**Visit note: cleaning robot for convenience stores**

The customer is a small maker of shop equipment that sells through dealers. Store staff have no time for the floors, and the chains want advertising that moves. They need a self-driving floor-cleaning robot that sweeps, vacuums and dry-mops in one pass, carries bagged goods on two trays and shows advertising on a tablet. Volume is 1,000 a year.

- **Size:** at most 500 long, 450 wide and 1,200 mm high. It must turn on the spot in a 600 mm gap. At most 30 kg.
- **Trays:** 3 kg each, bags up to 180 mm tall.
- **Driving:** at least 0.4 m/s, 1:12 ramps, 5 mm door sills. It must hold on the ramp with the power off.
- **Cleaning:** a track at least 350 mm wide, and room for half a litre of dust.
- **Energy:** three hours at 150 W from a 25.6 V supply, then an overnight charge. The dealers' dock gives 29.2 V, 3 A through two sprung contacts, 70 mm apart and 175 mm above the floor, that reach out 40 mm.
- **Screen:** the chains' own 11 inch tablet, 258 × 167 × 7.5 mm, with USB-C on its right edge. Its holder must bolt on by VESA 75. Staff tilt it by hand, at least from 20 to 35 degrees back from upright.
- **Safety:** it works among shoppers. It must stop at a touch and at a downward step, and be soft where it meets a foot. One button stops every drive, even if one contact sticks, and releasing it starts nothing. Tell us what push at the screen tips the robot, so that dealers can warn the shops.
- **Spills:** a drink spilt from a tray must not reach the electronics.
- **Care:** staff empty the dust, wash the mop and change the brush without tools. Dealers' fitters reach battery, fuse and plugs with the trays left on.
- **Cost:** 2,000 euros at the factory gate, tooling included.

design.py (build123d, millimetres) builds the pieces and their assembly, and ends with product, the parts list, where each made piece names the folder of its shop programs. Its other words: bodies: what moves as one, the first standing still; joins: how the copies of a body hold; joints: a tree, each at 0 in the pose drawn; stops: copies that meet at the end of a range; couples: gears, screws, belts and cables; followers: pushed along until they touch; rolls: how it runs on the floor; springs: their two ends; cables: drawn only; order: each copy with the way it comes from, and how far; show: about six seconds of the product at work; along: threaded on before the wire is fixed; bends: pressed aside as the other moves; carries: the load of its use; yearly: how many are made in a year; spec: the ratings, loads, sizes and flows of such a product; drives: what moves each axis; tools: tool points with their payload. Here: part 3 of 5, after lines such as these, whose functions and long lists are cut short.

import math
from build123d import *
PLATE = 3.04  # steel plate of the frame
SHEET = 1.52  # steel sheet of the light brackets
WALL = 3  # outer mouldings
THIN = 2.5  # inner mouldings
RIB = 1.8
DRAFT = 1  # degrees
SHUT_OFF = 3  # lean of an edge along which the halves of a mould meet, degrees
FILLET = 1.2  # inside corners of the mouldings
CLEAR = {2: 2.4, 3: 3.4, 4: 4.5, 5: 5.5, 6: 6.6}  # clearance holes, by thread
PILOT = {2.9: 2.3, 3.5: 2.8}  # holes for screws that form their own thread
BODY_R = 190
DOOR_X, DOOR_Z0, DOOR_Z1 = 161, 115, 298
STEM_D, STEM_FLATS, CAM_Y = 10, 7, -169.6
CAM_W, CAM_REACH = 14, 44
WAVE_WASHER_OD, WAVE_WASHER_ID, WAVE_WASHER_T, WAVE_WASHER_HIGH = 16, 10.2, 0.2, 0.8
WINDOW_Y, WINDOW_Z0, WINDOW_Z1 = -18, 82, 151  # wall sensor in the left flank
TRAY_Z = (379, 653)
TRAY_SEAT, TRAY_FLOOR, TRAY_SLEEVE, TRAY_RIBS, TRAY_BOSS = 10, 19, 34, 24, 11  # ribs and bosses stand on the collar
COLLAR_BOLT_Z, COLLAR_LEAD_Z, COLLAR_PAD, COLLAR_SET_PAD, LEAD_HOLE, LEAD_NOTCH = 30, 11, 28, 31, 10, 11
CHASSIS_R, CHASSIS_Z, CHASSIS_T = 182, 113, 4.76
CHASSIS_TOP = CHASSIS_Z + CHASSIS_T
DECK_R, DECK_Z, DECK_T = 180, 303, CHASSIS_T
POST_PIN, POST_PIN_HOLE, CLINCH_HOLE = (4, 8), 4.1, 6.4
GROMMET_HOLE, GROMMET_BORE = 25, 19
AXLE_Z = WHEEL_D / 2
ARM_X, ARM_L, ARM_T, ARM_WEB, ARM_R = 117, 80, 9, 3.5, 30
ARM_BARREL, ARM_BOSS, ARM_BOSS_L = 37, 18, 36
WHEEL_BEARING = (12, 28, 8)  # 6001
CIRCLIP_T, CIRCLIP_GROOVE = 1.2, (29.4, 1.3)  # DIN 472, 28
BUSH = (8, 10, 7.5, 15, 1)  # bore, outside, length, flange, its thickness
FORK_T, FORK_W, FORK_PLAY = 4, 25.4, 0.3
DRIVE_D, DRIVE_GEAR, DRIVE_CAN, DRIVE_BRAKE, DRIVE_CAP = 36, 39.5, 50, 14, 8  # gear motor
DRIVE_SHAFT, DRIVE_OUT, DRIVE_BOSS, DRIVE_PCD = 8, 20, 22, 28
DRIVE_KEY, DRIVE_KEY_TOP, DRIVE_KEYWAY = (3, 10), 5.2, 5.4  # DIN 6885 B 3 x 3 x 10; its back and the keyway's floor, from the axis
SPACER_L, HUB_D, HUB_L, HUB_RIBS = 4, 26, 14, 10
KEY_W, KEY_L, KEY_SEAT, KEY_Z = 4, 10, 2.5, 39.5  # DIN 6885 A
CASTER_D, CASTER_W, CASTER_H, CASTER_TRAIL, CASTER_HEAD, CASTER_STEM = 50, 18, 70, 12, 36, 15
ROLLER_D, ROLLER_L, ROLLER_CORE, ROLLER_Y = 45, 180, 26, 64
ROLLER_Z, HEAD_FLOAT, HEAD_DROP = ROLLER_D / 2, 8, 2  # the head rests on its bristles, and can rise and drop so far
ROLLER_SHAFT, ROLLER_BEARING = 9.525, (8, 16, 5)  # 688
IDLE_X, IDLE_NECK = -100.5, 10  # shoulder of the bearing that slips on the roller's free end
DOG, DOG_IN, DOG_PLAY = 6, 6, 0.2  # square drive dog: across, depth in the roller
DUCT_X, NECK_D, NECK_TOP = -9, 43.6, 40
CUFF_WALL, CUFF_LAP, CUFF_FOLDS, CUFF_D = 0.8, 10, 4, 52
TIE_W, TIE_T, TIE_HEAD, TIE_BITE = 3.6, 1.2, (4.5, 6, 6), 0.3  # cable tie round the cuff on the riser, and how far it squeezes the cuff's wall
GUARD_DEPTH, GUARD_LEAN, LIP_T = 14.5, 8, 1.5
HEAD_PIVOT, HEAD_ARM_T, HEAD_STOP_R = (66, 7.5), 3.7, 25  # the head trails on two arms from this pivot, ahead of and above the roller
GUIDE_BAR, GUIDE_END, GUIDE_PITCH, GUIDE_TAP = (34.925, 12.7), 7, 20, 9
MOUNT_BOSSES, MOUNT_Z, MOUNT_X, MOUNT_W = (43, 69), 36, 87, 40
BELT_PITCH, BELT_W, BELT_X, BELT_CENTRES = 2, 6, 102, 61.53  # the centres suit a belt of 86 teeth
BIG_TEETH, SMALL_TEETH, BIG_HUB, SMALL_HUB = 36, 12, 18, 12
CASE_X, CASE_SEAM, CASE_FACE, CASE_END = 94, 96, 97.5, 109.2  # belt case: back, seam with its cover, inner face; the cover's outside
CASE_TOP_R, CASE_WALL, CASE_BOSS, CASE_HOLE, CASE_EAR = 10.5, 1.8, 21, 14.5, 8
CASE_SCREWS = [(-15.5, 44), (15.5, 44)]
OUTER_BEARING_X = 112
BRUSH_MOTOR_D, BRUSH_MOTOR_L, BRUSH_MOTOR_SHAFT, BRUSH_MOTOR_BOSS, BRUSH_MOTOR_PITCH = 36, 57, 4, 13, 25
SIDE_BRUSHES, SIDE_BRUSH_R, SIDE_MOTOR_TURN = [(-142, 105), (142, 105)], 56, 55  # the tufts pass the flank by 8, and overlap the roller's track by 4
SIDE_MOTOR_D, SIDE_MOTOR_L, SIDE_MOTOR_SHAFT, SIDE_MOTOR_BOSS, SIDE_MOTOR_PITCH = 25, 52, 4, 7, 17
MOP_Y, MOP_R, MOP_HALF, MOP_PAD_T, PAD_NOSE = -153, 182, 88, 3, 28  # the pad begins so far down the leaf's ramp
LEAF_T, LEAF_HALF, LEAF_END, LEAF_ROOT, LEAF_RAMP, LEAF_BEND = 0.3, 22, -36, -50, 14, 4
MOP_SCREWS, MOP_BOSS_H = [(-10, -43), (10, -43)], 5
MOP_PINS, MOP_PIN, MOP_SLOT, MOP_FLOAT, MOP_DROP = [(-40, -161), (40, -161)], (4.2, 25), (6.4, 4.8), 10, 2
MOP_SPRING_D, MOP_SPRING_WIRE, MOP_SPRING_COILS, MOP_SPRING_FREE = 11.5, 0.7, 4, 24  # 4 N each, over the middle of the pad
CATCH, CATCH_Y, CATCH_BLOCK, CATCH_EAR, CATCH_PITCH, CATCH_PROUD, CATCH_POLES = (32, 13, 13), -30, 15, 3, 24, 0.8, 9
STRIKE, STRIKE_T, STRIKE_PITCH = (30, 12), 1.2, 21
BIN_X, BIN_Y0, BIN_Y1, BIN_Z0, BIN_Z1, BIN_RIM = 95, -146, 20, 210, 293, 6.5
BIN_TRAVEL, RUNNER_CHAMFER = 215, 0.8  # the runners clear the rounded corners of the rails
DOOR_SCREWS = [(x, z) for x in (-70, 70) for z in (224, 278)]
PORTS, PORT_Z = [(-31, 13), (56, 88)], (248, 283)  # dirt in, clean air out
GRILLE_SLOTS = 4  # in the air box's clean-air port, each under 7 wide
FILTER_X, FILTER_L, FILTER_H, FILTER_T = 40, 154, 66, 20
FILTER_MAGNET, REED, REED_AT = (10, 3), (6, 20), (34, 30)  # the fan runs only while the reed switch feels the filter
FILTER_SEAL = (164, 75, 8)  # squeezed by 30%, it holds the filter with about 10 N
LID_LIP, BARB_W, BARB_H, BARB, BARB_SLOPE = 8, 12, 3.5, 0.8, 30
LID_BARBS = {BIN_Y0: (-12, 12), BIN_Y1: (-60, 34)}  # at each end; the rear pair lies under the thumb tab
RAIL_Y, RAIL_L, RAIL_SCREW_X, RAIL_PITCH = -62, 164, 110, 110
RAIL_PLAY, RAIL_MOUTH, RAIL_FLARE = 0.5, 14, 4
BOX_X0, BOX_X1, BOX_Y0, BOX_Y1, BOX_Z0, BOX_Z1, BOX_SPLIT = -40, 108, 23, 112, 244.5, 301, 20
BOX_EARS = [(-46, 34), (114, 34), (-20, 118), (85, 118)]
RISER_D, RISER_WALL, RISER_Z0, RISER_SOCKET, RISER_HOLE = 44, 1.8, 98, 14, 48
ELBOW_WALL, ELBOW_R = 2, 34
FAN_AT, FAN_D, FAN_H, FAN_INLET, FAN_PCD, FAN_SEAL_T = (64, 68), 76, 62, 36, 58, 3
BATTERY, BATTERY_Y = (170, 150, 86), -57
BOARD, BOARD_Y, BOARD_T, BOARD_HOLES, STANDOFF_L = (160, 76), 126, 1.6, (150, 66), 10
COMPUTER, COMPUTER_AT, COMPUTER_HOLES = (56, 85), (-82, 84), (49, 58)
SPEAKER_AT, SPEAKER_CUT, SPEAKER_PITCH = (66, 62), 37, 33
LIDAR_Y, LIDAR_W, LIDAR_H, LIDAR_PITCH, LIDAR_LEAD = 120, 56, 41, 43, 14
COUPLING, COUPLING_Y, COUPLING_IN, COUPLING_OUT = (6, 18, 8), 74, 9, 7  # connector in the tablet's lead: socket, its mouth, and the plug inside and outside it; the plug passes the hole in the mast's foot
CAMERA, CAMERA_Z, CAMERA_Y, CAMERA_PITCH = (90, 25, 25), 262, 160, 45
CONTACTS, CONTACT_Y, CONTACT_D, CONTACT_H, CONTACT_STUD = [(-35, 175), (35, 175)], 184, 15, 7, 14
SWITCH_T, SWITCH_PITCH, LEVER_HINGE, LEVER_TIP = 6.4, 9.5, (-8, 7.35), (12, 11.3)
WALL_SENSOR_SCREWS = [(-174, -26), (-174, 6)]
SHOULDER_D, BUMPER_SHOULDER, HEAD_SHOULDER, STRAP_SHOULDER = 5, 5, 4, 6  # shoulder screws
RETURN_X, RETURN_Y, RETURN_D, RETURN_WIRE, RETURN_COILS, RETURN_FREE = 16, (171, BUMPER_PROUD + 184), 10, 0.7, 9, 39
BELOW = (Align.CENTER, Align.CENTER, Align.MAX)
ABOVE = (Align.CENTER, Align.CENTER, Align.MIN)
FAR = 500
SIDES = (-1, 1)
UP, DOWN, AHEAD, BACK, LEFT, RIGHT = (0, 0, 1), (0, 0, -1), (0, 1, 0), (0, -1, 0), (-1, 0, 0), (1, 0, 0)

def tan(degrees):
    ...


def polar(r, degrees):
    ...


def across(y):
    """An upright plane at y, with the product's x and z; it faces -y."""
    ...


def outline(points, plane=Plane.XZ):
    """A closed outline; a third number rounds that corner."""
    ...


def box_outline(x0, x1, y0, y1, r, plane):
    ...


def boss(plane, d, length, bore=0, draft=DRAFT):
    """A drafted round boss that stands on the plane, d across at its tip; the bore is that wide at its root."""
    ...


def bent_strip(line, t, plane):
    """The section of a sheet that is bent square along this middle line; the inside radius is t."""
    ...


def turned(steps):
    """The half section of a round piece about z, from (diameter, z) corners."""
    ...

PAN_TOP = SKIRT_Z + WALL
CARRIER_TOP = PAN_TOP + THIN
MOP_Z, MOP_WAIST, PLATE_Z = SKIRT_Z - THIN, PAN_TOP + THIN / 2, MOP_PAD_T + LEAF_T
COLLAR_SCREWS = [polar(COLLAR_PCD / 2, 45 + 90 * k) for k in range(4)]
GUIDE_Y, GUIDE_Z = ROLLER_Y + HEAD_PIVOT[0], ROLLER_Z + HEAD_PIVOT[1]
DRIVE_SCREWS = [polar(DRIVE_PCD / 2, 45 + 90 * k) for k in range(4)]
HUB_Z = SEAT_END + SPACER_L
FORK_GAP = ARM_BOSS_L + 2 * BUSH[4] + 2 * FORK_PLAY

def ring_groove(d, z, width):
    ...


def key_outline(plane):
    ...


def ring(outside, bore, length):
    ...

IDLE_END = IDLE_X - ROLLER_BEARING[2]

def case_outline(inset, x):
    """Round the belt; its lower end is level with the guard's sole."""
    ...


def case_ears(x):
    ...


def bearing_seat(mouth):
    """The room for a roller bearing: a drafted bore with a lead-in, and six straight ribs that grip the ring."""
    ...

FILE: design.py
def make_belt_case():
    """The back of the closed belt drive, with the inner bearing of the roller's shaft."""
    with BuildPart() as case:
        extrude(case_outline(0, CASE_X), CASE_SEAM - CASE_X)
        extrude(case_ears(CASE_X), CASE_SEAM - CASE_X)
        extrude(case_outline(CASE_WALL + 0.07, CASE_SEAM), CASE_FACE - CASE_SEAM)  # pilot of the cover
        add(boss(Plane((CASE_X, 0, 0), z_dir=LEFT), CASE_BOSS - 0.1, WALL))
        add([boss(Plane((CASE_X, y, z), z_dir=LEFT), CASE_EAR - 0.5, CASE_X - MOUNT_X - SHEET) for y, z in CASE_SCREWS])
        for d, spots in ((ROLLER_BEARING[1] - 3, [(0, 0)]), (CASE_HOLE, [(0, BELT_CENTRES)]), (CLEAR[3], CASE_SCREWS)):
            add([boss(Plane((MOUNT_X, y, z), z_dir=RIGHT), d, CASE_FACE - MOUNT_X) for y, z in spots], mode=Mode.SUBTRACT)
        add(bearing_seat(Plane((CASE_FACE, 0, 0), z_dir=LEFT)), mode=Mode.SUBTRACT)
    return case.part


def cover_room(grow):
    """The inside of the belt cover, or with grow its outside: a trough over the belt and a dome over the pulley's hub."""
    with BuildPart() as room:
        loft([case_outline(CASE_WALL - grow, CASE_SEAM), case_outline(CASE_WALL - grow + 0.2, CASE_END - CASE_WALL + grow)], ruled=True)
        fillet(room.edges().group_by(Axis.X)[-1], (CASE_WALL + grow) / 2)
        add(boss(Plane.YZ.offset(CASE_SEAM), BIG_HUB + 2 + 2 * grow, OUTER_BEARING_X + grow - CASE_SEAM))
        fillet(room.edges().group_by(Axis.X)[-1], CASE_WALL / 2)
    return room.part


def make_belt_cover():
    _, outside, width = ROLLER_BEARING
    with BuildPart() as cover:
        add(cover_room(CASE_WALL))
        add(boss(Plane.YZ.offset(OUTER_BEARING_X), outside + 4.5, width + THIN))
        extrude(case_ears(CASE_SEAM), THIN)
        add(cover_room(0), mode=Mode.SUBTRACT)
        with Locations(Plane.YZ.offset(OUTER_BEARING_X)):
            Cylinder(outside / 2 - 1.5, width + THIN - CASE_WALL, align=ABOVE, mode=Mode.SUBTRACT)
        add(bearing_seat(Plane.YZ.offset(OUTER_BEARING_X)), mode=Mode.SUBTRACT)
        with Locations(*[Plane.YZ * Location(spot) for spot in CASE_SCREWS]):
            Cylinder(CLEAR[3] / 2, FAR, mode=Mode.SUBTRACT)
    return cover.part


LIP_TOP = -THIN - 2
LIP_H = round(ROLLER_Z + LIP_TOP - 0.5, 1)


def make_guard_lip():
    with BuildPart() as lip:
        with BuildSketch():
            RectangleRounded(ROLLER_L, LIP_H, 1)
        extrude(amount=LIP_T)
    return lip.part


MOTOR_UP = BELT_CENTRES - MOUNT_Z


def make_brush_motor_mount():
    """z = 0 lies on the hood's bosses."""
    x = MOUNT_X + SHEET / 2
    with BuildPart() as mount:
        extrude(bent_strip([(MOUNT_BOSSES[0] - 7, SHEET / 2), (x, SHEET / 2), (x, MOTOR_UP + 12)], SHEET, Plane.XZ), MOUNT_W / 2, both=True)
        fillet(mount.edges().filter_by(Axis.X).group_by(Axis.Z)[-1], 6)
        with Locations(*[(x, 0) for x in MOUNT_BOSSES]):
            Cylinder(2, 3 * SHEET, mode=Mode.SUBTRACT)
        with BuildSketch(Plane.YZ.offset(MOUNT_X)):  # slots, to tighten the belt
            with Locations((0, MOTOR_UP - 0.5)), GridLocations(BRUSH_MOTOR_PITCH, 0, 2, 1):
                SlotCenterToCenter(2, CLEAR[3], rotation=90)
            with Locations((0, MOTOR_UP + 8.5)):
                SlotCenterToCenter(20, BRUSH_MOTOR_BOSS + 0.2, rotation=90)
            with Locations(*[(y, z - MOUNT_Z) for y, z in CASE_SCREWS]):
                Circle(1.5)  # M3
        extrude(amount=SHEET, mode=Mode.SUBTRACT)
    return mount.part


DOG_X, SHAFT_END, SHAFT_COLLAR = ROLLER_L / 2 - DOG_IN, OUTER_BEARING_X + ROLLER_BEARING[2], 1
SHAFT_SEAT, SHAFT_TAIL = ROLLER_BEARING[0] + 0.01, ROLLER_BEARING[0] - 0.01  # m5, and a slip fit for the pulley and the outer bearing
DOG_STEPS = [(DOG - 0.6, DOG_X), (SHAFT_TAIL - 0.2, DOG_X + 1.2), (SHAFT_TAIL - 0.2, DOG_X + DOG_IN + 1.5), (SHAFT_SEAT, DOG_X + DOG_IN + 2), (SHAFT_SEAT, CASE_FACE), (ROLLER_SHAFT, CASE_FACE)]
TAIL_STEPS = [(SHAFT_TAIL - 1, SHAFT_END), (SHAFT_TAIL, SHAFT_END - 0.5), (SHAFT_TAIL, CASE_FACE + SHAFT_COLLAR), (ROLLER_SHAFT, CASE_FACE + SHAFT_COLLAR)]


def make_roller_shaft():
    """Along z. It stays in the belt case; the roller is pushed on its square dog."""
    with BuildPart() as shaft:
        revolve(turned([(0, DOG_X), *DOG_STEPS, *TAIL_STEPS[::-1], (0, SHAFT_END)]), Axis.Z)
        with BuildSketch(Plane.XY.offset(DOG_X)):
            Circle(ROLLER_SHAFT)
            Rectangle(DOG, DOG, mode=Mode.SUBTRACT)
        extrude(amount=DOG_IN + 1, mode=Mode.SUBTRACT)
    return shaft.part


GUIDE_TOP = CHASSIS_Z - GUIDE_Z
GUIDE_TAPS = [((s * GUIDE_PITCH / 2, 0, GUIDE_TOP), DOWN) for s in SIDES] + [((s * GUIDE_BAR[0] / 2, 0, z), (-s, 0, 0)) for s in SIDES for z in (0, HEAD_STOP_R)]


def make_head_guide():
    """It hangs from the chassis, and carries four shoulder screws: two are the pivot of the brush head, z = 0, and two its stops."""
    with BuildPart() as guide:
        with BuildSketch(Plane.XY.offset(-GUIDE_END)):
            Rectangle(*GUIDE_BAR)
        extrude(amount=GUIDE_END + GUIDE_TOP)
        with Locations(*[Plane(mouth, z_dir=way) for mouth, way in GUIDE_TAPS]):
            Cylinder(2, GUIDE_TAP, align=ABOVE, mode=Mode.SUBTRACT)  # M4
            Cylinder(3.3 / 2, GUIDE_TAP + 2, align=ABOVE, mode=Mode.SUBTRACT)
    return guide.part


LEAF_HEEL = LEAF_ROOT - (PAN_TOP - PLATE_Z) / tan(LEAF_RAMP)


def mop_outline(front, z):
    """The wiping blade behind the casters, and the tongue that runs forward between them."""
    side = [(MOP_HALF, -BODY_R), (MOP_HALF, MOP_Y, 3), (LEAF_HALF, MOP_Y, 6), (LEAF_HALF, front, 3)]
    with BuildSketch(Plane.XY.offset(z)) as sketch:
        add(outline(side + [(-x, *rest) for x, *rest in side[::-1]], Plane.XY))
        Circle(MOP_R, mode=Mode.INTERSECT)
    return sketch.sketch


def mop_line(depth):
    """The side view of the leaf, so far under its upper face: root, ramp and sole, with the radii of the two bends."""
    shift, sole = depth * tan(LEAF_RAMP / 2), MOP_PAD_T + LEAF_T - depth
    return [(LEAF_END + 1, PAN_TOP - depth), (LEAF_ROOT + shift, PAN_TOP - depth, LEAF_BEND + LEAF_T - depth), (LEAF_HEEL + shift, sole, LEAF_BEND + depth), (-BODY_R, sole)]


def mop_layer(upper, lower):
    with BuildPart() as layer:
        extrude(mop_outline(LEAF_END, -1), CARRIER_TOP)
        extrude(outline(upper + lower[::-1], Plane.YZ), FAR, both=True, mode=Mode.INTERSECT)
    return layer.part


def make_mop_leaf():
    """It tows the mop and is its ramp over sills; it is formed as it sits, and bends over its whole slope."""
    with BuildPart() as leaf:
        add(mop_layer(mop_line(0), mop_line(LEAF_T)))
        with Locations(*[(x, y, PAN_TOP) for x, y in MOP_SCREWS]):
            Cylinder(CLEAR[3] / 2, THIN, mode=Mode.SUBTRACT)
    return leaf.part


def make_mop_plate():
    """Bonded on the leaf's sole, it spreads the springs' force over the whole pad."""
    with BuildPart() as plate:
        extrude(mop_outline(round(LEAF_HEEL) - 1, 0), PLATE)
        with Locations(*MOP_PINS):
            Cylinder(MOP_PIN[0] / 2, PLATE, align=ABOVE, mode=Mode.SUBTRACT)
    return plate.part

MOP_SPRING_Z = PLATE_Z + PLATE


def make_mop_spring():
    return ring(MOP_SPRING_D, MOP_SPRING_D - 2 * MOP_SPRING_WIRE, PAN_TOP - MOP_SPRING_Z)


def make_mop_pad():
    """It runs up the leaf's ramp, so that no edge meets a sill."""
    upper, lower = mop_line(LEAF_T), mop_line(LEAF_T + MOP_PAD_T)
    start = Vector(upper[1][:2]) - polar(PAD_NOSE, LEAF_RAMP)
    under = start + polar(MOP_PAD_T, LEAF_RAMP - 90)
    return mop_layer([(start.X, start.Y), *upper[2:]], [(under.X, under.Y), *lower[2:]])


# ======== Bin and air path


def bin_body(inset, z0, z1):
    """The ends are square outside, where slides form them; the other walls lean with the draft."""
    sections = []
    for z in (z0, z1):
        x, end = BIN_X - inset - (BIN_Z1 - z) * tan(DRAFT), inset and inset - 0.4 + (BIN_Z1 - z) * tan(0.55)
        sections.append(box_outline(-x, x, BIN_Y0 + end, BIN_Y1 - end, 1.5 if inset else 0, Plane.XY.offset(z)))
    with BuildPart() as shape:
        loft(sections, ruled=True)
    return shape.part


def bin_inside(z):
    """How thick the bin's end walls are at that height."""
    return THIN - 0.4 + (BIN_Z1 - z) * tan(0.55)


def port_outlines(plane, grow=0):
    return [box_outline(x0 - grow, x1 + grow, PORT_Z[0] - grow, PORT_Z[1] + grow, 4, plane) for x0, x1 in PORTS]


BIN_FLOOR, FILTER_TOP, RUNNER_Z, RUNNER_TOP = BIN_Z0 + THIN, BIN_Z1 - LID_LIP, BIN_Z1 - WALL, DOOR_Z1 - 0.3


def barb_windows(y):
    """In the bin's end at y, for the barbs of the lid."""
    with BuildPart() as windows:
        with Locations(*[(x, y, FILTER_TOP + BARB_H / 2) for x in LID_BARBS[y]]):
            Box(BARB_W + 0.6, 2 * WALL, BARB_H + 0.2)
    return windows.part


def make_dust_bin():
    with BuildPart() as box:
        add(bin_body(0, BIN_Z0, BIN_Z1))
        for s in SIDES:  # runners, which lie in the rails
            x0, x1, c = BIN_X - 1, BIN_X + BIN_RIM, RUNNER_CHAMFER
            flank = [(x1 - c, RUNNER_Z), (x1, RUNNER_Z + c), (x1 - 0.1, RUNNER_TOP - c), (x1 - 0.1 - c, RUNNER_TOP)]
            extrude(outline([(s * x, z) for x, z in ((x0, RUNNER_Z), *flank, (x1 - 2.1, RUNNER_TOP), (x1 - 2.2, BIN_Z1), (x0, BIN_Z1))], across(BIN_Y1)), BIN_Y1 - BIN_Y0)
        add(bin_body(THIN, BIN_FLOOR, BIN_Z1 + 1), mode=Mode.SUBTRACT)
        for s in SIDES:  # ribs that take the filter between them
            x = FILTER_X + s * (FILTER_T / 2 + 1.2)
            with BuildPart(mode=Mode.PRIVATE) as frame:
                extrude(outline([(x - 1.1, BIN_FLOOR - 1), (x + 1.1, BIN_FLOOR - 1), (x + 0.4, FILTER_TOP - 1), (x - 0.4, FILTER_TOP - 1)], across(BIN_Y1 - 1)), BIN_Y1 - BIN_Y0 - 2)
                extrude(outline([(BIN_Y0 + 12, BIN_FLOOR + 8), (BIN_Y1 - 12, BIN_FLOOR + 8), (BIN_Y1 - 10, BIN_Z1), (BIN_Y0 + 10, BIN_Z1)], Plane.YZ), BIN_X, mode=Mode.SUBTRACT)
            add(frame.part)
        for port in port_outlines(across(BIN_Y1)):
            extrude(port, WALL + 1, mode=Mode.SUBTRACT)
        with Locations(*[across(BIN_Y0) * Location(spot) for spot in DOOR_SCREWS]):
            Cylinder(CLEAR[4] / 2, 2 * WALL + 2, mode=Mode.SUBTRACT)
        add([barb_windows(BIN_Y0), barb_windows(BIN_Y1)], mode=Mode.SUBTRACT)
    return box.part


def make_bin_lid():
    x, y0, y1 = BIN_X - THIN - 0.1, BIN_Y0 + bin_inside(BIN_Z1), BIN_Y1 - bin_inside(BIN_Z1)
    with BuildPart() as lid:
        extrude(box_outline(-x - 0.1, x + 0.1, y0, y1, 1.5, Plane.XY.offset(BIN_Z1)), -LID_LIP, taper=DRAFT)
        for x0, x1 in ((2 - x, FILTER_X - 1.2), (FILTER_X + 1.2, x - 2)):  # the rib between them seals on the filter
            extrude(box_outline(x0, x1, y0 + 2, y1 - 2, 1, Plane.XY.offset(FILTER_TOP)), LID_LIP, taper=2, mode=Mode.SUBTRACT)
        with BuildSketch(Plane.XY.offset(BIN_Z1)):
            add([box_outline(-BIN_X - 3, BIN_X + 3, BIN_Y0, BIN_Y1 - 0.5, 3, Plane.XY), box_outline(-25, 25, BIN_Y0 - 9, 0, 6, Plane.XY)])  # with a tab for the thumb
        extrude(amount=THIN)
        for s, y, middles in zip(SIDES, (y0, y1), LID_BARBS.values()):  # barbs hold it down on the filter's seal; their upper faces slope, so that a thumb frees them
            barb = [(y + s * out, FILTER_TOP + z) for out, z in ((-1, 0), (-0.2, 0), (BARB, BARB_H - 1), (BARB, BARB_H - BARB * tan(BARB_SLOPE)), (-1, BARB_H + tan(BARB_SLOPE)))]
            for middle in middles:
                extrude(outline(barb, Plane.YZ.offset(middle)), BARB_W / 2, both=True)
    return lid.part


RAIL_BACK = BIN_X + BIN_RIM + RAIL_PLAY - RAIL_SCREW_X
RAIL_STATIONS = [(-RAIL_L / 2, RAIL_FLARE), (RAIL_MOUTH - RAIL_L / 2, 0), (RAIL_L / 2 - RAIL_MOUTH, 0), (RAIL_L / 2, RAIL_FLARE)]


def make_bin_rail():
    """A channel round the bin's runner, flared at both ends so that it serves either side. The right one, about the middle of its screws; z = 0 lies against the deck."""
    sections, edge, lean = [], 5, 0.1
    for y, flare in RAIL_STATIONS:
        back, low, high = RAIL_BACK + flare, RUNNER_Z - DECK_Z - flare, RUNNER_TOP + RAIL_PLAY - DECK_Z + flare / 2
        lip = back - BIN_RIM
        sections.append(outline([(lip, low - lean), (back, low, FILLET), (back, high, FILLET), (lip, high + lean), (lip, high + THIN - lean), (back, high + THIN, -(high + THIN) / 2), (back, 0), (edge, -lean), (edge, lean - THIN),
                                 (back + THIN, -THIN, FILLET), (back + THIN, low - THIN + lean, 2), (back, low - THIN), (lip, low - THIN + lean)], across(y)))
    with BuildPart() as rail:
        loft(sections, ruled=True)
        with BuildSketch():  # forks for the screws
            with Locations((edge, 0)), GridLocations(0, RAIL_PITCH, 1, 2):
                SlotCenterToCenter(2 * edge, CLEAR[4])
        extrude(amount=-WALL, mode=Mode.SUBTRACT)
    return rail.part


def make_filter_seal():
    with BuildPart() as seal:
        with BuildSketch():
            RectangleRounded(*FILTER_SEAL[:2], 1)
            RectangleRounded(FILTER_L, FILTER_H, 1, mode=Mode.SUBTRACT)
        extrude(amount=FILTER_SEAL[2])
    return seal.part


def make_latch_cam():
    with BuildPart() as cam:
        with BuildSketch():
            with Locations((0, (CAM_REACH - CAM_W / 2 - 1.5) / 2)):
                SlotOverall(CAM_REACH + CAM_W / 2 + 1.5, CAM_W, rotation=90)
            Circle(STEM_D / 2 + 3.5)
            with BuildSketch(mode=Mode.SUBTRACT):
                Circle(STEM_D / 2 + 0.1)
                Rectangle(STEM_FLATS + 0.1, 2 * STEM_D, mode=Mode.INTERSECT)
        extrude(amount=PLATE)
    return cam.part


BOX_FLOOR, EAR_Z = BOX_Z0 + THIN, DECK_Z - 4
FAN_SCREWS = [(FAN_AT[0] + x, FAN_AT[1] + y) for x, y in (polar(FAN_PCD / 2, 90 + 120 * k) for k in range(3))]


def air_box_rooms():
    rooms = []
    for x0, x1 in ((BOX_X0 + THIN, BOX_SPLIT - 0.9), (BOX_SPLIT + 0.9, BOX_X1 - THIN)):
        with BuildPart() as room:
            extrude(box_outline(x0, x1, BOX_Y0 + 2, BOX_Y1 - THIN, 2, Plane.XY.offset(BOX_Z1)), BOX_FLOOR - BOX_Z1, taper=0.7)
            fillet(room.edges().group_by(Axis.Z)[0], FILLET)
        rooms.append(room.part)
    return rooms


def air_box_ports():
    """The dirt port is open; the clean-air port is a grille, which keeps fingers from the impeller."""
    (x0, x1), face = PORTS[1], across(BOX_Y0)
    pitch = (x1 - x0 + RIB) / GRILLE_SLOTS
    return [port_outlines(face)[0]] + [box_outline(x0 + k * pitch, x0 + (k + 1) * pitch - RIB, *PORT_Z, 2, face) for k in range(GRILLE_SLOTS)]


def make_air_box():
    """Two rooms under the deck: one holds the elbow from the riser to the bin, the other leads the filtered air down to the fan."""
    lean = (BOX_Z1 - BOX_Z0) * tan(0.7)
    with BuildPart() as box:
        loft([outline([(BOX_X0 + g, BOX_Y0), (BOX_X1 - g, BOX_Y0), (BOX_X1 - g, BOX_Y1 - g, 4), (BOX_X0 + g, BOX_Y1 - g, 4)], Plane.XY.offset(z)) for z, g in ((BOX_Z0, lean), (BOX_Z1, 0))], ruled=True)
        fillet(box.edges().group_by(Axis.Z)[0].sort_by(Axis.Y)[1:], FILLET + THIN)  # the gasket's face stays flat
        with BuildSketch(Plane.XY.offset(EAR_Z)):
            for x, y in BOX_EARS:
                with Locations((x, y)):
                    RectangleRounded(*((14, 16) if y > BOX_Y1 else (16, 14)), 3)
        extrude(amount=BOX_Z1 - EAR_Z)
        add([boss(Plane((x, y, BOX_Z1)), 9, DECK_Z - BOX_Z1) for x, y in BOX_EARS])
        add(air_box_rooms(), mode=Mode.SUBTRACT)
        add(boss(Plane((DUCT_X, ROLLER_Y, BOX_Z0), z_dir=(0, 0, -1)), RISER_D + 4.5, RISER_SOCKET, RISER_D + 0.1))
        fillet(box.edges(Select.LAST).filter_by(GeomType.CIRCLE).sort_by(SortBy.RADIUS)[-1], FILLET)
        add(boss(Plane((*REED_AT, BOX_Z0), z_dir=DOWN), REED[0] + 2 * RIB, RISER_SOCKET, REED[0] + 0.1))
        with BuildSketch(Plane.XY.offset(BOX_Z0)):
            for d, spots in ((RISER_D - 2 * RISER_WALL, [(DUCT_X, ROLLER_Y)]), (FAN_INLET, [FAN_AT]), (CLEAR[3], FAN_SCREWS)):
                with Locations(*spots):
                    Circle(d / 2)
        extrude(amount=THIN, mode=Mode.SUBTRACT)
        with Locations(*[(x, y, EAR_Z) for x, y in BOX_EARS]):
            Cylinder(CLEAR[4] / 2, DECK_Z - EAR_Z, align=ABOVE, mode=Mode.SUBTRACT)
        for port in air_box_ports():
            extrude(port, -WALL - 1, mode=Mode.SUBTRACT)
    return box.part


ELBOW_Y = BOX_Y0 + 2.7


def elbow_body(grow, start):
    (x0, x1), top, back, lean = PORTS[0], PORT_Z[1] + grow, ROLLER_Y + RISER_D / 2 - RISER_WALL + grow, 0.5
    splay = (top + 1 - BOX_FLOOR) * tan(SHUT_OFF)
    with BuildPart() as shape:
        extrude(outline([(start, BOX_FLOOR + FILLET), (start + FILLET, BOX_FLOOR), (back + lean, BOX_FLOOR), (back, top, ELBOW_R + grow), (start + lean, top)], Plane.YZ), FAR, both=True)
        extrude(outline([(x0 - grow - splay, BOX_FLOOR), (x1 + grow + splay, BOX_FLOOR), (x1 + grow, top + 1), (x0 - grow, top + 1)]), -FAR, mode=Mode.INTERSECT)
        fillet(shape.edges().filter_by(GeomType.ELLIPSE), FILLET + grow)
    return shape.part


def make_dirt_elbow():
    """It stands over the riser's mouth and turns the dirt into the bin's port, at the riser's speed."""
    with BuildPart() as elbow:
        add(elbow_body(ELBOW_WALL, ELBOW_Y))
        add(elbow_body(0, BOX_Y0), mode=Mode.SUBTRACT)
    return elbow.part


def make_riser():
    return ring(RISER_D, RISER_D - 2 * RISER_WALL, BOX_Z0 - RISER_Z0)


PORT_GASKET_T, PORT_GASKET_W, BOX_GASKET_T = 4, 4, 3  # soft polyurethane foam; the narrow port gasket, squeezed by a quarter, pushes the drawer with about 20 N


def make_port_gasket():
    with BuildPart() as gasket:
        for port in port_outlines(Plane.XY, PORT_GASKET_W):
            extrude(port, PORT_GASKET_T)
        middle = sum(PORT_Z) / 2
        extrude(box_outline(PORTS[0][1], PORTS[1][0], middle - PORT_GASKET_W / 2, middle + PORT_GASKET_W / 2, 0, Plane.XY), PORT_GASKET_T)
        for port in port_outlines(Plane.XY):
            extrude(port, PORT_GASKET_T, mode=Mode.SUBTRACT)
    return gasket.part


def make_box_gasket():
    with BuildPart() as gasket:
        extrude(box_outline(BOX_X0, BOX_X1, BOX_Y0, BOX_Y1, 3, Plane.XY), BOX_GASKET_T)
        with Locations(*[(x, y) for x, y in COLLAR_SCREWS if y > 0]):
            Cylinder(5, BOX_GASKET_T, align=ABOVE, mode=Mode.SUBTRACT)
    return gasket.part


def make_fan_seal():
    with BuildPart() as seal:
        add(ring(FAN_D - 4, FAN_INLET, FAN_SEAL_T))
        with PolarLocations(FAN_PCD / 2, 3, 90):
            Cylinder(CLEAR[3] / 2, FAN_SEAL_T, align=ABOVE, mode=Mode.SUBTRACT)
    return seal.part


def make_bumper_spring():
    return ring(RETURN_D, RETURN_D - 2 * RETURN_WIRE, RETURN_Y[1] - RETURN_Y[0])


CONTACT_RELIEF = (3.8, 1.3)
CONTACT_STEPS = [(3.8, -CONTACT_STUD), (5, 0.6 - CONTACT_STUD), (5, 0), (CONTACT_D, 0), (CONTACT_D, CONTACT_H - 1), (CONTACT_D - 2, CONTACT_H)]


def make_charging_contact():
    with BuildPart() as contact:
        revolve(turned([(0, -CONTACT_STUD), *CONTACT_STEPS, (0, CONTACT_H)]), Axis.Z)  # M5
        add(ring_groove(CONTACT_RELIEF[0], -CONTACT_RELIEF[1], CONTACT_RELIEF[1]), mode=Mode.SUBTRACT)
    return contact.part


def make_main_board():
    with BuildPart() as board:
        with BuildSketch():
            RectangleRounded(*BOARD, 3)
            with GridLocations(*BOARD_HOLES, 2, 2):
                Circle(3.2 / 2, mode=Mode.SUBTRACT)
        extrude(amount=BOARD_T)
    return board.part


# ======== Bought units


def make_drive_motor():
    """Brushless motor with planetary gearbox, spring-applied brake and encoder."""
    can = -DRIVE_GEAR - DRIVE_CAN
    brake, cap = can - DRIVE_BRAKE, can - DRIVE_BRAKE - DRIVE_CAP
    with BuildPart() as motor:
        revolve(turned([(DRIVE_SHAFT + 0.1, 2.5), (DRIVE_BOSS, 2.5), (DRIVE_BOSS, 0), (DRIVE_D, 0), (DRIVE_D, -DRIVE_GEAR), (DRIVE_D - 1, -DRIVE_GEAR), (DRIVE_D - 1, can),
                        (DRIVE_D, can), (DRIVE_D, brake), (DRIVE_D - 4, brake), (DRIVE_D - 4, cap, 2), (0, cap), (0, -7.1), (DRIVE_SHAFT + 0.1, -7.1)]), Axis.Z)
        with Locations(*DRIVE_SCREWS):
            Cylinder(1.5, 7, align=BELOW, mode=Mode.SUBTRACT)
        with Locations((DRIVE_D / 2 - 2, 0, can - DRIVE_BRAKE / 2)):
            Box(6, 16, 6)  # socket of its lead
    return motor.part


def make_drive_shaft():
    """The gear motor's output, with its key."""
    with BuildPart() as shaft:
        revolve(turned([(0, -SHAFT_IN), (DRIVE_SHAFT, -SHAFT_IN), (DRIVE_SHAFT, DRIVE_OUT - 0.4), (DRIVE_SHAFT - 0.8, DRIVE_OUT), (0, DRIVE_OUT)]), Axis.Z)
        extrude(box_outline(0, DRIVE_KEY_TOP, -DRIVE_KEY[0] / 2, DRIVE_KEY[0] / 2, 0, Plane.XY.offset(PLATE)), DRIVE_KEY[1])
    return shaft.part


def flat_shaft(d, flat, inside, out, cut):
    with BuildPart() as shaft:
        revolve(turned([(0, -inside), (d, -inside), (d, out - 0.4), (d - 0.8, out), (0, out)]), Axis.Z)
        with Locations((flat, 0, out)):
            Box(d, d, cut, align=BELOW, mode=Mode.SUBTRACT)
    return shaft.part


def can_motor(d, length, shaft, boss_d, pitch):
    """A round motor with two M3 holes in its front face, z = 0, and two tags behind.."""
    with BuildPart() as motor:
        revolve(turned([(shaft + 0.1, 2), (boss_d, 2), (boss_d, 0), (d, 0), (d, -length, 1.5), (9, -length), (9, -length - 2), (0, -length - 2), (0, -6.1), (shaft + 0.1, -6.1)]), Axis.Z)
        with GridLocations(pitch, 0, 2, 1):
            Cylinder(1.5, 6, align=BELOW, mode=Mode.SUBTRACT)
        with Locations((d / 3, 0, -length), (-d / 3, 0, -length)):
            Box(0.5, 2.8, 5, align=BELOW)
    return motor.part


def pitch_r(teeth):
    return teeth * BELT_PITCH / (2 * math.pi)


BELT_LAND, BELT_BACK, BELT_TOOTH = 0.25, 0.4, 0.7  # GT2
PULLEY_FACE, PULLEY_HUB_L, PULLEY_FLANGE = BELT_W + 1, 6, 1


def pulley(teeth, bore, hub, side, flange):
    """GT2, with a set screw along x."""
    r, half = pitch_r(teeth) - BELT_LAND, PULLEY_FACE / 2
    with BuildPart() as wheel:
        with BuildSketch():
            Circle(r)
            with PolarLocations(r, teeth):
                Rectangle(2 * BELT_TOOTH + 0.1, 1.2, mode=Mode.SUBTRACT)
        extrude(amount=half, both=True)
        if flange:
            with Locations(*[(0, 0, s * (half + flange / 2)) for s in SIDES]):
                Cylinder(hub / 2, flange)
        with Locations((0, 0, side * (half + flange + PULLEY_HUB_L / 2))):
            Cylinder(hub / 2, PULLEY_HUB_L)
            Cylinder(1.5, hub, rotation=(0, 90, 0), align=ABOVE, mode=Mode.SUBTRACT)
        Cylinder(bore / 2, FAR, mode=Mode.SUBTRACT)
    return wheel.part


def make_belt():
    """Round the roller's pulley at the origin and the motor's on +x; its teeth are drawn on the straight runs only."""
    big, small = pitch_r(BIG_TEETH), pitch_r(SMALL_TEETH)
    slope = math.degrees(math.acos((big - small) / BELT_CENTRES))
    with BuildPart() as belt:
        with BuildSketch():
            for grow, mode in ((BELT_BACK, Mode.ADD), (-BELT_LAND, Mode.SUBTRACT)):
                (x0, y0), (x1, y1) = polar(big + grow, slope), polar(small + grow, slope)
                with BuildLine():
                    ThreePointArc((x0, y0), (-big - grow, 0), (x0, -y0))
                    Line((x0, -y0), (BELT_CENTRES + x1, -y1))
                    ThreePointArc((BELT_CENTRES + x1, -y1), (BELT_CENTRES + small + grow, 0), (BELT_CENTRES + x1, y1))
                    Line((BELT_CENTRES + x1, y1), (x0, y0))
                make_face(mode=mode)
            for s in SIDES:
                with Locations(Location((x0, s * y0), s * (slope - 90))), Locations(*[(k * BELT_PITCH, -s * BELT_TOOTH / 2) for k in range(3, int(BELT_CENTRES / BELT_PITCH) - 1)]):
                    Rectangle(BELT_PITCH / 2, BELT_TOOTH + 0.2)
        extrude(amount=BELT_W / 2, both=True)
    return belt.part


def make_roller_brush():
    """Along z: two rows of bristles and two rubber flaps wind half a turn round its core, which has a square socket in one end and a journal on the other.."""
    with BuildSketch(Plane.XY.offset(-ROLLER_L / 2)) as section:
        Circle(ROLLER_CORE / 2)
        Rectangle(ROLLER_D - 0.2, 4)
        Rectangle(1.5, ROLLER_D - 1.5)
    with BuildPart() as brush:
        add(Solid.extrude_linear_with_rotation(section.sketch.face(), (0, 0, 0), (0, 0, ROLLER_L), 180))
        revolve(turned([(0, IDLE_END), (SHAFT_TAIL - 1, IDLE_END), (SHAFT_TAIL, IDLE_END + 0.5), (SHAFT_TAIL, IDLE_X), (IDLE_NECK, IDLE_X), (IDLE_NECK, 1 - ROLLER_L / 2), (0, 1 - ROLLER_L / 2)]), Axis.Z)
        with Locations((0, 0, DOG_X)):
            Box(DOG + DOG_PLAY, DOG + DOG_PLAY, 2 * DOG_IN, align=ABOVE, mode=Mode.SUBTRACT)
    return brush.part


CUFF_Z = ROLLER_Z + NECK_TOP - CUFF_LAP


def make_duct_cuff():
    """A bellows, stretched over the hood's neck and the riser."""
    length, bore, plain = RISER_Z0 + CUFF_LAP - CUFF_Z, NECK_D - 0.1, CUFF_LAP + 1
    folds = [(CUFF_D - 2 * CUFF_WALL if k % 2 else bore, plain + k * (length - 2 * plain) / (2 * CUFF_FOLDS)) for k in range(2 * CUFF_FOLDS + 1)]
    inside = [(bore, 0), *folds, (bore, length)]
    with BuildPart() as cuff:
        revolve(turned(inside + [(d + 2 * CUFF_WALL, z) for d, z in inside[::-1]]), Axis.Z)
    return cuff.part


def make_cuff_tie():
    """Drawn tight, with its tail cut off.."""
    bore = RISER_D + 2 * (CUFF_WALL - TIE_BITE)
    with BuildPart() as tie:
        with BuildSketch():
            Circle(bore / 2 + TIE_T)
            Circle(bore / 2, mode=Mode.SUBTRACT)
        extrude(amount=TIE_W / 2, both=True)
        with Locations(((bore + TIE_T) / 2, 0)):
            Box(*TIE_HEAD, align=(Align.MIN, Align.CENTER, Align.CENTER))
    return tie.part


SIDE_HUB_Z, SIDE_SHAFT_L, SIDE_TUFTS = (8, 16), 12, 3


def make_side_brush():
    """z = 0 is the floor, which bends the tufts up by 2 from their free slope.."""
    low, high = SIDE_HUB_Z
    with BuildPart() as brush:
        revolve(turned([(0, low), (26, low, 3), (30, high - 2), (12, high - 2), (12, high), (0, high)]), Axis.Z)
        tuft = outline([(11, low + 1), (SIDE_BRUSH_R - 8, 0), (SIDE_BRUSH_R - 0.3, 0), (SIDE_BRUSH_R - 0.3, 1.5), (SIDE_BRUSH_R - 8, 2), (11, low + 4)])
        for k in range(SIDE_TUFTS):
            extrude(tuft.rotate(Axis.Z, k * 360 / SIDE_TUFTS), 3, both=True)
        with BuildSketch(Plane.XY.offset(high)):
            Circle(SIDE_MOTOR_SHAFT / 2 - 0.06)  # it grips the shaft
            with Locations((SIDE_MOTOR_SHAFT - 0.5, 0)):
                Rectangle(SIDE_MOTOR_SHAFT, SIDE_MOTOR_SHAFT, mode=Mode.SUBTRACT)
        extrude(amount=PAN_TOP - SIDE_SHAFT_L - high, mode=Mode.SUBTRACT)
    return brush.part


def make_caster_head():
    """z = 0 seats on the post.."""
    with BuildPart() as head:
        revolve(turned([(0, CASTER_STEM), (7, CASTER_STEM), (8, CASTER_STEM - 0.5), (8, 0), (CASTER_HEAD, 0, 2), (CASTER_HEAD, -4), (12, -4), (12, -6.2), (17, -6.2), (17, -8.4), (0, -8.4)]), Axis.Z)
    return head.part


CASTER_AXLE = (0, -CASTER_TRAIL, CASTER_D / 2 - CASTER_H)


def make_caster_fork():
    _, y, z = CASTER_AXLE
    with BuildPart() as fork:
        with Locations((0, 0, -6.15)):
            add(ring(CASTER_HEAD, 12.1, 2.1))
        for x in (-CASTER_W / 2 - 4, CASTER_W / 2 + 2):
            extrude(outline([(-12, -4.1), (y - 8, z - 7, 6), (y + 7, z - 7, 6), (12, -4.1)], Plane.YZ.offset(x)), 2)
        with Locations(Plane.YZ * Location((y, z))):
            Cylinder(3, CASTER_W + 11)
    return fork.part


def make_caster_wheel():
    """About its own axle, z."""
    w, hub = CASTER_W / 2, CASTER_W / 2 + 1.9
    half = [(6.1, hub), (14, hub), (14, w / 2), (CASTER_D - 13, w / 2), (CASTER_D - 13, w), (CASTER_D, w, 3.5)]
    with BuildPart() as wheel:
        revolve(turned(half + [(d, -z, *r) for d, z, *r in half[::-1]]), Axis.Z)
    return wheel.part


def make_fan():
    """Housing and brushless motor."""
    with BuildPart() as fan:
        revolve(turned([(FAN_INLET, 0), (FAN_D, 0, 3), (FAN_D, -30, 3), (44, -30), (44, -FAN_H, 3), (0, -FAN_H), (0, -45.1), (5.1, -45.1), (5.1, -26), (FAN_D - 5, -26), (FAN_D - 5, -8), (FAN_INLET, -8)]), Axis.Z)
        with Locations((0, 0, -18)), PolarLocations(FAN_D / 2, 9):
            Box(10, 16, 12, mode=Mode.SUBTRACT)
        with PolarLocations(FAN_PCD / 2, 3, 90):
            Cylinder(1.5, 7, align=BELOW, mode=Mode.SUBTRACT)
    return fan.part


def make_impeller():
    with BuildPart() as impeller:
        revolve(turned([(0, -45), (5, -45), (5, -25.9), (9, -25.9), (9, -24), (FAN_D - 10, -24), (FAN_D - 10, -22.5), (14, -21), (0, -12)]), Axis.Z)
        with Locations((0, 0, -23)), PolarLocations(21, 9):
            Box(22, 1, 14, rotation=(0, 0, 35), align=ABOVE)
    return impeller.part


MAGNET_SEATS = [Location(Plane((s * (FILTER_L / 2 - FILTER_MAGNET[1]), 0, 0), z_dir=(s, 0, 0))) for s in SIDES]


def make_filter():
    """A pleated cassette, about its middle."""
    folds, half = 24, FILTER_L / 2 - 4
    zigzag = [(half * (2 * k / folds - 1), (-1) ** k * (FILTER_T / 2 - 2)) for k in range(folds + 1)]
    with BuildPart() as cassette:
        with BuildSketch():
            RectangleRounded(FILTER_L, FILTER_H, 1)
            Rectangle(FILTER_L - 10, FILTER_H - 10, mode=Mode.SUBTRACT)
        extrude(amount=FILTER_T / 2, both=True)
        extrude(outline([(x, z + 0.8) for x, z in zigzag] + [(x, z - 0.8) for x, z in zigzag[::-1]]), FILTER_H / 2 - 4, both=True)
        with Locations(*MAGNET_SEATS):
            Cylinder(FILTER_MAGNET[0] / 2 + 0.05, FILTER_MAGNET[1], align=ABOVE, mode=Mode.SUBTRACT)
    return cassette.part


BATTERY_SOCKET, GAUGE_SOCKET = (-62, BATTERY[1] / 2, 62), (-72, BATTERY[1] / 2, 76)


def make_battery():
    with BuildPart() as battery:
        Box(*BATTERY, align=ABOVE)
        fillet(battery.edges().filter_by(Axis.Z), 6)
        chamfer(battery.edges().group_by(Axis.Z)[-1], 2)
        with Locations(BATTERY_SOCKET):
            Box(16, 12, 9)  # XT60 socket
        with Locations(GAUGE_SOCKET):
            Box(8, 12, 5)  # serial link of its fuel gauge
    return battery.part


def make_computer():
    """A single-board computer with its heat sink and sockets."""
    w, h = COMPUTER
    with BuildPart() as computer:
        with BuildSketch():
            RectangleRounded(w, h, 3)
            with GridLocations(*COMPUTER_HOLES, 2, 2):
                Circle(3.2 / 2, mode=Mode.SUBTRACT)
        extrude(amount=BOARD_T)
        with Locations((0, -6, BOARD_T)):
            Box(36, 40, 3, align=ABOVE)
            with GridLocations(5, 0, 8, 1):
                Box(1, 40, 14, align=ABOVE)
        with Locations((0, h / 2 - 7, BOARD_T)), GridLocations(13.5, 0, 3, 1):
            Box(12.5, 16, 14, align=ABOVE)  # USB sockets
        with Locations((0, 5 - h / 2, BOARD_T)), GridLocations(20, 0, 2, 1):
            Box(14, 6, 7, align=ABOVE)  # supply and speaker
    return computer.part


def make_lidar():
    with BuildPart() as lidar:
        with BuildSketch():
            RectangleRounded(LIDAR_W, LIDAR_W, 8)
        extrude(amount=LIDAR_H / 2)
        revolve(turned([(0, LIDAR_H / 2), (LIDAR_W - 6, LIDAR_H / 2), (LIDAR_W - 10, LIDAR_H, 3), (0, LIDAR_H)]), Axis.Z)
        with GridLocations(LIDAR_PITCH, LIDAR_PITCH, 2, 2):
            Cylinder(1.5, 6, align=ABOVE, mode=Mode.SUBTRACT)
    return lidar.part


def make_depth_camera():
    """z = 0 is its back.."""
    with BuildPart() as camera:
        with BuildSketch():
            RectangleRounded(*CAMERA[:2], 5)
        extrude(amount=CAMERA[2])
        with GridLocations(CAMERA_PITCH, 0, 2, 1):
            Cylinder(1.5, 6, align=ABOVE, mode=Mode.SUBTRACT)
        with Locations(*[(x, 0, CAMERA[2]) for x in (-25, -8, 25, 36)]):
            Cylinder(4, 2, mode=Mode.SUBTRACT)
    return camera.part


def barrel_sensor(d, length):
    """Its flange stands on z = 0, its eye looks along +z, and its barrel has a fine thread.."""
    with BuildPart() as sensor:
        revolve(turned([(0, 1), (d - 4, 1), (d - 4, 2), (d + 4, 2, 1), (d + 4, 0), (d, 0), (d, 1 - length), (d - 2, -length), (0, -length)]), Axis.Z)
    return sensor.part


def make_wall_sensor():
    """In the product's axes: its dark window fills the notch in the left flank, and its foot lies on the chassis."""
    y0, y1, face = WINDOW_Y + 1, -2, 2 - BODY_R
    with BuildPart() as sensor:
        extrude(box_outline(y0, y1, WINDOW_Z0 + 1, WINDOW_Z1 - 1, 2, Plane.YZ.offset(face)), -CHASSIS_R - 0.5 - face)
        extrude(box_outline(y0, y1, CHASSIS_TOP, WINDOW_Z1 - 6, 0, Plane.YZ.offset(face + 2)), 16)
        (x, low), (_, high) = WALL_SENSOR_SCREWS
        extrude(box_outline(x - 5, x + 5, low - 5, high + 5, 3, Plane.XY.offset(CHASSIS_TOP)), WALL)
        with Locations(*[(x, y, CHASSIS_TOP) for x, y in WALL_SENSOR_SCREWS]):
            Cylinder(CLEAR[3] / 2, WALL, align=ABOVE, mode=Mode.SUBTRACT)
    return sensor.part


def make_speaker():
    """It sounds toward -z.."""
    with BuildPart() as speaker:
        with BuildSketch():
            RectangleRounded(40, 40, 3)
            with GridLocations(SPEAKER_PITCH, SPEAKER_PITCH, 2, 2):
                Circle(3.2 / 2, mode=Mode.SUBTRACT)
        extrude(amount=SHEET)
        revolve(turned([(0, 0), (SPEAKER_CUT, 0), (SPEAKER_CUT, SHEET), (26, 8), (30, 8), (30, 18), (0, 18)]), Axis.Z)
        Cone(17, 6, 6, align=ABOVE, mode=Mode.SUBTRACT)
    return speaker.part


def make_microswitch():
    """It lies on its side, with its lever toward +y.."""
    with BuildPart() as switch:
        with BuildSketch():
            Polygon((-10, -3), (10, -3), (10, 7.3), (-10, 7.3), align=None)
            with GridLocations(SWITCH_PITCH, 0, 2, 1):
                Circle(CLEAR[2] / 2, mode=Mode.SUBTRACT)
        extrude(amount=SWITCH_T)
        with Locations((0, -4.5, SWITCH_T / 2)), GridLocations(8, 0, 3, 1):
            Box(0.5, 4, 2.8)
    return switch.part


def make_switch_lever():
    with BuildPart() as lever:
        extrude(outline([LEVER_HINGE, LEVER_TIP, *[(x, y + 0.3) for x, y in (LEVER_TIP, LEVER_HINGE)]], Plane.XY.offset(1.4)), SWITCH_T - 2.8)
    return lever.part


def coupling_nose(grow):
    """Along -y; the cut corner is its key."""
    x, z = COUPLING[0] / 2 - 1.2 + grow, COUPLING[2] / 2 - 1.2 + grow
    return outline([(-x, -z), (x, -z), (x, z - 2), (x - 2, z), (-x, z)], across(COUPLING_IN))


def make_lead_socket():
    """Its mouth is at y = 0.."""
    with BuildPart() as socket:
        Box(*COUPLING, align=(Align.CENTER, Align.MIN, Align.CENTER))
        extrude(coupling_nose(0.05), COUPLING_IN, mode=Mode.SUBTRACT)
    return socket.part


def make_lead_plug():
    with BuildPart() as plug:
        Box(COUPLING[0] - 1, COUPLING_OUT, COUPLING[2] - 1, align=(Align.CENTER, Align.MAX, Align.CENTER))
        extrude(coupling_nose(0), COUPLING_IN)
    return plug.part


def make_catch_housing():
    """Of the magnetic catch."""
    length, depth, high = CATCH
    with BuildPart() as housing:
        extrude(box_outline(-length / 2, length / 2, CATCH_PROUD, depth, 3, Plane.XY), CATCH_EAR)
        extrude(outline([(-CATCH_BLOCK / 2, 0), (CATCH_BLOCK / 2, 0), (CATCH_BLOCK / 2, high, 1), (-CATCH_BLOCK / 2, high, 1)], across(depth)), depth - CATCH_PROUD)
        with BuildSketch():
            with Locations((0, (depth + CATCH_PROUD) / 2)), GridLocations(CATCH_PITCH, 0, 2, 1):
                SlotOverall(6, 3.5, rotation=90)
        extrude(amount=CATCH_EAR, mode=Mode.SUBTRACT)
        with Locations((0, 0, high / 2)):
            Box(CATCH_BLOCK - 3.6, depth - 1.4, CATCH_POLES + 0.4, align=(Align.CENTER, Align.MIN, Align.CENTER), mode=Mode.SUBTRACT)
    return housing.part


def make_catch_magnet():
    with BuildPart() as magnet:
        with Locations((0, 0, CATCH[2] / 2)):
            Box(CATCH_BLOCK - 4, CATCH[1] - 2.2, CATCH_POLES, align=(Align.CENTER, Align.MIN, Align.CENTER))
            Box(CATCH_BLOCK - 4, 2, CATCH_POLES - 3, align=(Align.CENTER, Align.MIN, Align.CENTER), mode=Mode.SUBTRACT)
    return magnet.part


def make_catch_strike():
    with BuildPart(Plane.XZ * Location((0, CATCH[2] / 2))) as strike:
        with BuildSketch(Plane.XZ * Location((0, CATCH[2] / 2))):
            RectangleRounded(*STRIKE, 2)
        extrude(amount=STRIKE_T)
        with GridLocations(STRIKE_PITCH, 0, 2, 1), Locations(Rot(180, 0, 0)):
            CounterSinkHole(CLEAR[3] / 2, CLEAR[3] / 2 + 1, depth=STRIKE_T, counter_sink_angle=90)
    return strike.part


STOP_HEAD, STOP_RISE, STOP_TRAVEL, BUTTON_D = (30, 9), 16, 3, 16


def make_stop_body():
    """z = 0 seats on the button plate."""
    with BuildPart() as body:
        revolve(turned([(12.1, 3), (20, 3, 1), (20, 0), (BUTTON_D, 0), (BUTTON_D, -10), (BUTTON_D - 1, -10), (BUTTON_D - 1, -26), (0, -26), (0, -7), (12.1, -7)]), Axis.Z)
        with Locations((0, 0, -26)), GridLocations(6, 7, 2, 2):
            Box(2.8, 0.5, 6, align=BELOW)
    return body.part


def make_stop_head():
    with BuildPart() as head:
        revolve(turned([(0, STOP_TRAVEL - 7), (12, STOP_TRAVEL - 7), (12, STOP_RISE - STOP_HEAD[1]), (STOP_HEAD[0], STOP_RISE - STOP_HEAD[1], 1), (STOP_HEAD[0], STOP_RISE, 4), (0, STOP_RISE)]), Axis.Z)
    return head.part


def make_push_button():
    with BuildPart() as button:
        revolve(turned([(0, 3), (14, 3, 0.5), (14, 2), (19, 2, 0.8), (19, 0), (BUTTON_D, 0), (BUTTON_D, -15), (BUTTON_D - 2, -15), (BUTTON_D - 2, -26), (0, -26)]), Axis.Z)
        with Locations((0, 0, -26)), GridLocations(6, 0, 2, 1):
            Box(0.5, 2.8, 6, align=BELOW)
    return button.part


# ======== Standard parts; a screw's origin is the face that bears on the work

CAP_HEADS = {3: (5.5, 3, 2.5), 4: (7, 4, 3), 5: (8.5, 5, 4), 6: (10, 6, 5)}  # across, high, socket
BUTTON_HEADS = {3: (5.7, 1.65, 2), 4: (7.6, 2.2, 2.5), 5: (9.5, 2.75, 3), 6: (10.5, 3.3, 4)}
PAN_HEADS = {2: (4, 1.6, 1.5), 2.9: (5.5, 2.4, 2), 3.5: (6.6, 2.9, 2.5)}


def screw(heads, d, length):
    across_head, high, socket = heads[d]
    crown = [(across_head, high - 0.1 * d), (across_head - 0.2 * d, high)] if heads is CAP_HEADS else [(across_head, 0.3 * high), (0.85 * across_head, 0.65 * high), (0.5 * across_head, high)]
    tip = [(0.2 * d, -length), (d, 0.8 * d - length)] if d in PILOT else [(0.76 * d, -length), (d, 0.12 * d - length)]
    with BuildPart() as piece:
        revolve(turned([(0, -length), *tip, (d, 0), (across_head, 0), *crown, (0, high)]), Axis.Z)
        with BuildSketch(Plane.XY.offset(high)):
            if heads is PAN_HEADS:
                Rectangle(socket, 0.2 * d)
                Rectangle(0.2 * d, socket)
            else:
                RegularPolygon(socket / 2, 6, major_radius=False)
        extrude(amount=-0.55 * high, mode=Mode.SUBTRACT)
    return piece.part


def set_screw(d, length):
    with BuildPart() as piece:
        revolve(turned([(0, -length), (0.76 * d, -length), (d, 0.12 * d - length), (d, 0), (0, 0)]), Axis.Z)
        with BuildSketch():
            RegularPolygon(d / 4, 6, major_radius=False)
        extrude(amount=-0.4 * length, mode=Mode.SUBTRACT)
    return piece.part


def nut(d, flats, high, insert=0):
    with BuildPart() as piece:
        with BuildSketch():
            RegularPolygon(flats / 2, 6, major_radius=False)
        extrude(amount=high)
        Cylinder(0.46 * flats, high + insert, align=ABOVE)
        Cylinder(d / 2, high + insert, align=ABOVE, mode=Mode.SUBTRACT)
    return piece.part

def make_clinch_nut():
    """M5; z = 0 lies on the sheet, which its shank is pressed into."""
    with BuildPart() as piece:
        revolve(turned([(5, -2.2), (CLINCH_HOLE + 0.04, -2.2), (CLINCH_HOLE + 0.04, 0), (8.7, 0), (8.7, 2), (5, 2)]), Axis.Z)
    return piece.part


def e_clip(groove, outside, t):
    """It is open toward +x."""
    with BuildPart() as clip:
        add(ring(outside, groove, t))
        extrude(outline([(0, -0.42 * groove), (outside, -0.55 * groove), (outside, 0.55 * groove), (0, 0.42 * groove)], Plane.XY), t, mode=Mode.SUBTRACT)
    return clip.part


def make_circlip():
    with BuildPart() as clip:
        add(ring(CIRCLIP_GROOVE[0], WHEEL_BEARING[1] - 4, CIRCLIP_T))
        Box(WHEEL_BEARING[1], 6, CIRCLIP_T, align=(Align.MIN, Align.CENTER, Align.MIN), mode=Mode.SUBTRACT)
    return clip.part


def bearing_rings(bore, outside, width):
    race = bore + 0.32 * (outside - bore)
    return ring(race, bore, width), ring(outside, race + 0.1, width)


def make_bush():
    """z = 0 is the flange's seat."""
    bore, outside, length, flange, t = BUSH
    with BuildPart() as bush:
        revolve(turned([(bore + 0.04, t), (flange, t), (flange, 0), (outside + 0.08, 0), (outside + 0.08, t - length), (bore + 0.04, t - length)]), Axis.Z)  # oversize for an H7 bore
    return bush.part


def make_key():
    with BuildPart() as key:
        extrude(key_outline(Plane.YZ), KEY_W)
    return key.part


def thumb_screw(collar):
    with BuildPart() as piece:
        revolve(turned([(0, -8), (3, -8), (3, 0), (6, 0), (6, collar), (12, collar), (12, collar + 2.5), (0, collar + 2.5)]), Axis.Z)
    return piece.part


def shoulder_screw(length):
    with BuildPart() as piece:
        revolve(turned([(0, -6), (4, -6), (4, 0), (SHOULDER_D, 0), (SHOULDER_D, length), (9, length), (9, length + 4), (0, length + 4)]), Axis.Z)
        with BuildSketch(Plane.XY.offset(length + 4)):
            RegularPolygon(1.25, 6, major_radius=False)
        extrude(amount=-2.2, mode=Mode.SUBTRACT)
    return piece.part


def make_standoff():
    with BuildPart() as piece:
        with BuildSketch():
            RegularPolygon(5.5 / 2, 6, major_radius=False)
        extrude(amount=STANDOFF_L)
        Cylinder(1.5, 6, align=BELOW)
        with Locations((0, 0, STANDOFF_L)):
            Cylinder(1.5, 6, align=BELOW, mode=Mode.SUBTRACT)
    return piece.part


def o_ring(bore, cord):
    with BuildPart() as piece:
        Torus((bore + cord) / 2, cord / 2)
    return piece.part


def grommet(panel):
    with BuildPart() as piece:
        revolve(turned([(GROMMET_BORE, -3), (GROMMET_HOLE - 1, -3), (GROMMET_HOLE + 2, -0.5), (GROMMET_HOLE + 2, 0), (GROMMET_HOLE, 0), (GROMMET_HOLE, panel), (GROMMET_HOLE + 3, panel), (GROMMET_HOLE + 3, panel + 2), (GROMMET_BORE, panel + 2)]), Axis.Z)
    return piece.part


def heat_insert(d, length):
    with BuildPart() as piece:
        Cylinder((d + 1) / 2, length, align=BELOW)
        Cylinder(d / 2, length, align=BELOW, mode=Mode.SUBTRACT)
    return piece.part


def dowel(d, length):
    with BuildPart() as pin:
        Cylinder(d / 2, length, align=ABOVE)
        chamfer(pin.edges().filter_by(GeomType.CIRCLE), d / 10)
    return pin.part


def wave(radius):
    turns, rise = [math.radians(10 * i) for i in range(36)], (WAVE_WASHER_HIGH - WAVE_WASHER_T) / 2
    return Edge.make_spline([(radius * math.cos(a), radius * math.sin(a), rise + rise * math.cos(3 * a)) for a in turns], periodic=True)


def make_wave_washer():
    with BuildPart() as washer:
        extrude(Face.make_surface_from_curves(wave(WAVE_WASHER_ID / 2), wave(WAVE_WASHER_OD / 2)), amount=WAVE_WASHER_T, dir=(0, 0, 1))
    return washer.part


def make_lead_bush():
    """Split, so that it opens round the finished lead.."""
    with BuildPart() as bush:
        revolve(turned([(7, 1.2), (12, 1.2), (12, 0), (LEAD_HOLE + 0.25, 0), (LEAD_HOLE + 0.25, -3.5), (LEAD_HOLE - 0.4, -4.5), (LEAD_HOLE - 0.4, -7.5), (LEAD_HOLE - 1, -8.5), (7, -8.5)]), Axis.Z)
        Box(LEAD_HOLE, 0.2, 2 * LEAD_HOLE, align=(Align.MIN, Align.CENTER, Align.CENTER), mode=Mode.SUBTRACT)
    return bush.part


DISC_SPRING_H = 0.78  # 1 when free; at 660 N the hinge holds 3.4 N m


def make_disc_spring():
    with BuildPart() as disc:
        revolve(turned([(12.5, 0), (12.5, 0.7), (6.2, DISC_SPRING_H), (6.2, DISC_SPRING_H - 0.7)]), Axis.Z)
    return disc.part


def make_ring_terminal():
    """Its barrel points along -y."""
    with BuildPart() as terminal:
        add(ring(10, 5.3, 1))
        with Locations((0, -7, 0)):
            Box(4, 7, 1, align=ABOVE)
        with Locations((0, -13, 0)):
            Box(4.5, 8, 4, align=ABOVE)
    return terminal.part


# ======== Places


def at(x, y, z, way=UP, x_dir=None):
    """A place whose z points that way."""
    return Location(Plane((x, y, z), x_dir=x_dir or (AHEAD if way[0] else RIGHT), z_dir=way))


def level(spots, z, way=UP):
    return [at(x, y, z, way) for x, y in spots]


def upright(spots, y, way):
    return [at(x, y, z, way) for x, z in spots]


def within(places, inner):
    return [place * spot for place in places for spot in inner]


MODULES = [at(s * ARM_X, 0, AXLE_Z, (s, 0, 0)) for s in SIDES]
PIN_Z = (ARM_BOSS_L - FORK_GAP) / 2 - FORK_T
HUB_END = HUB_Z + HUB_L
HEAD = at(0, ROLLER_Y, ROLLER_Z)
ROLLER = HEAD * at(0, 0, 0, RIGHT)
BRUSH_MOTOR = HEAD * at(MOUNT_X, 0, BELT_CENTRES, RIGHT)
ROLLER_SEATS = [at(0, 0, x) for x in (IDLE_END, CASE_FACE - ROLLER_BEARING[2], OUTER_BEARING_X)]
BIG_SET_Z = (PULLEY_FACE + PULLEY_HUB_L) / 2
SMALL_SET_Z = -BIG_SET_Z - PULLEY_FLANGE
FILTER = at(FILTER_X, (BIN_Y0 + BIN_Y1) / 2, (BIN_FLOOR + FILTER_TOP) / 2, RIGHT)
TRAY_TOPS = [z + TRAY_FLOOR + WALL for z in TRAY_Z]
LIP_Z = LIP_TOP - polar(LIP_H / 2, GUARD_LEAN)[0]
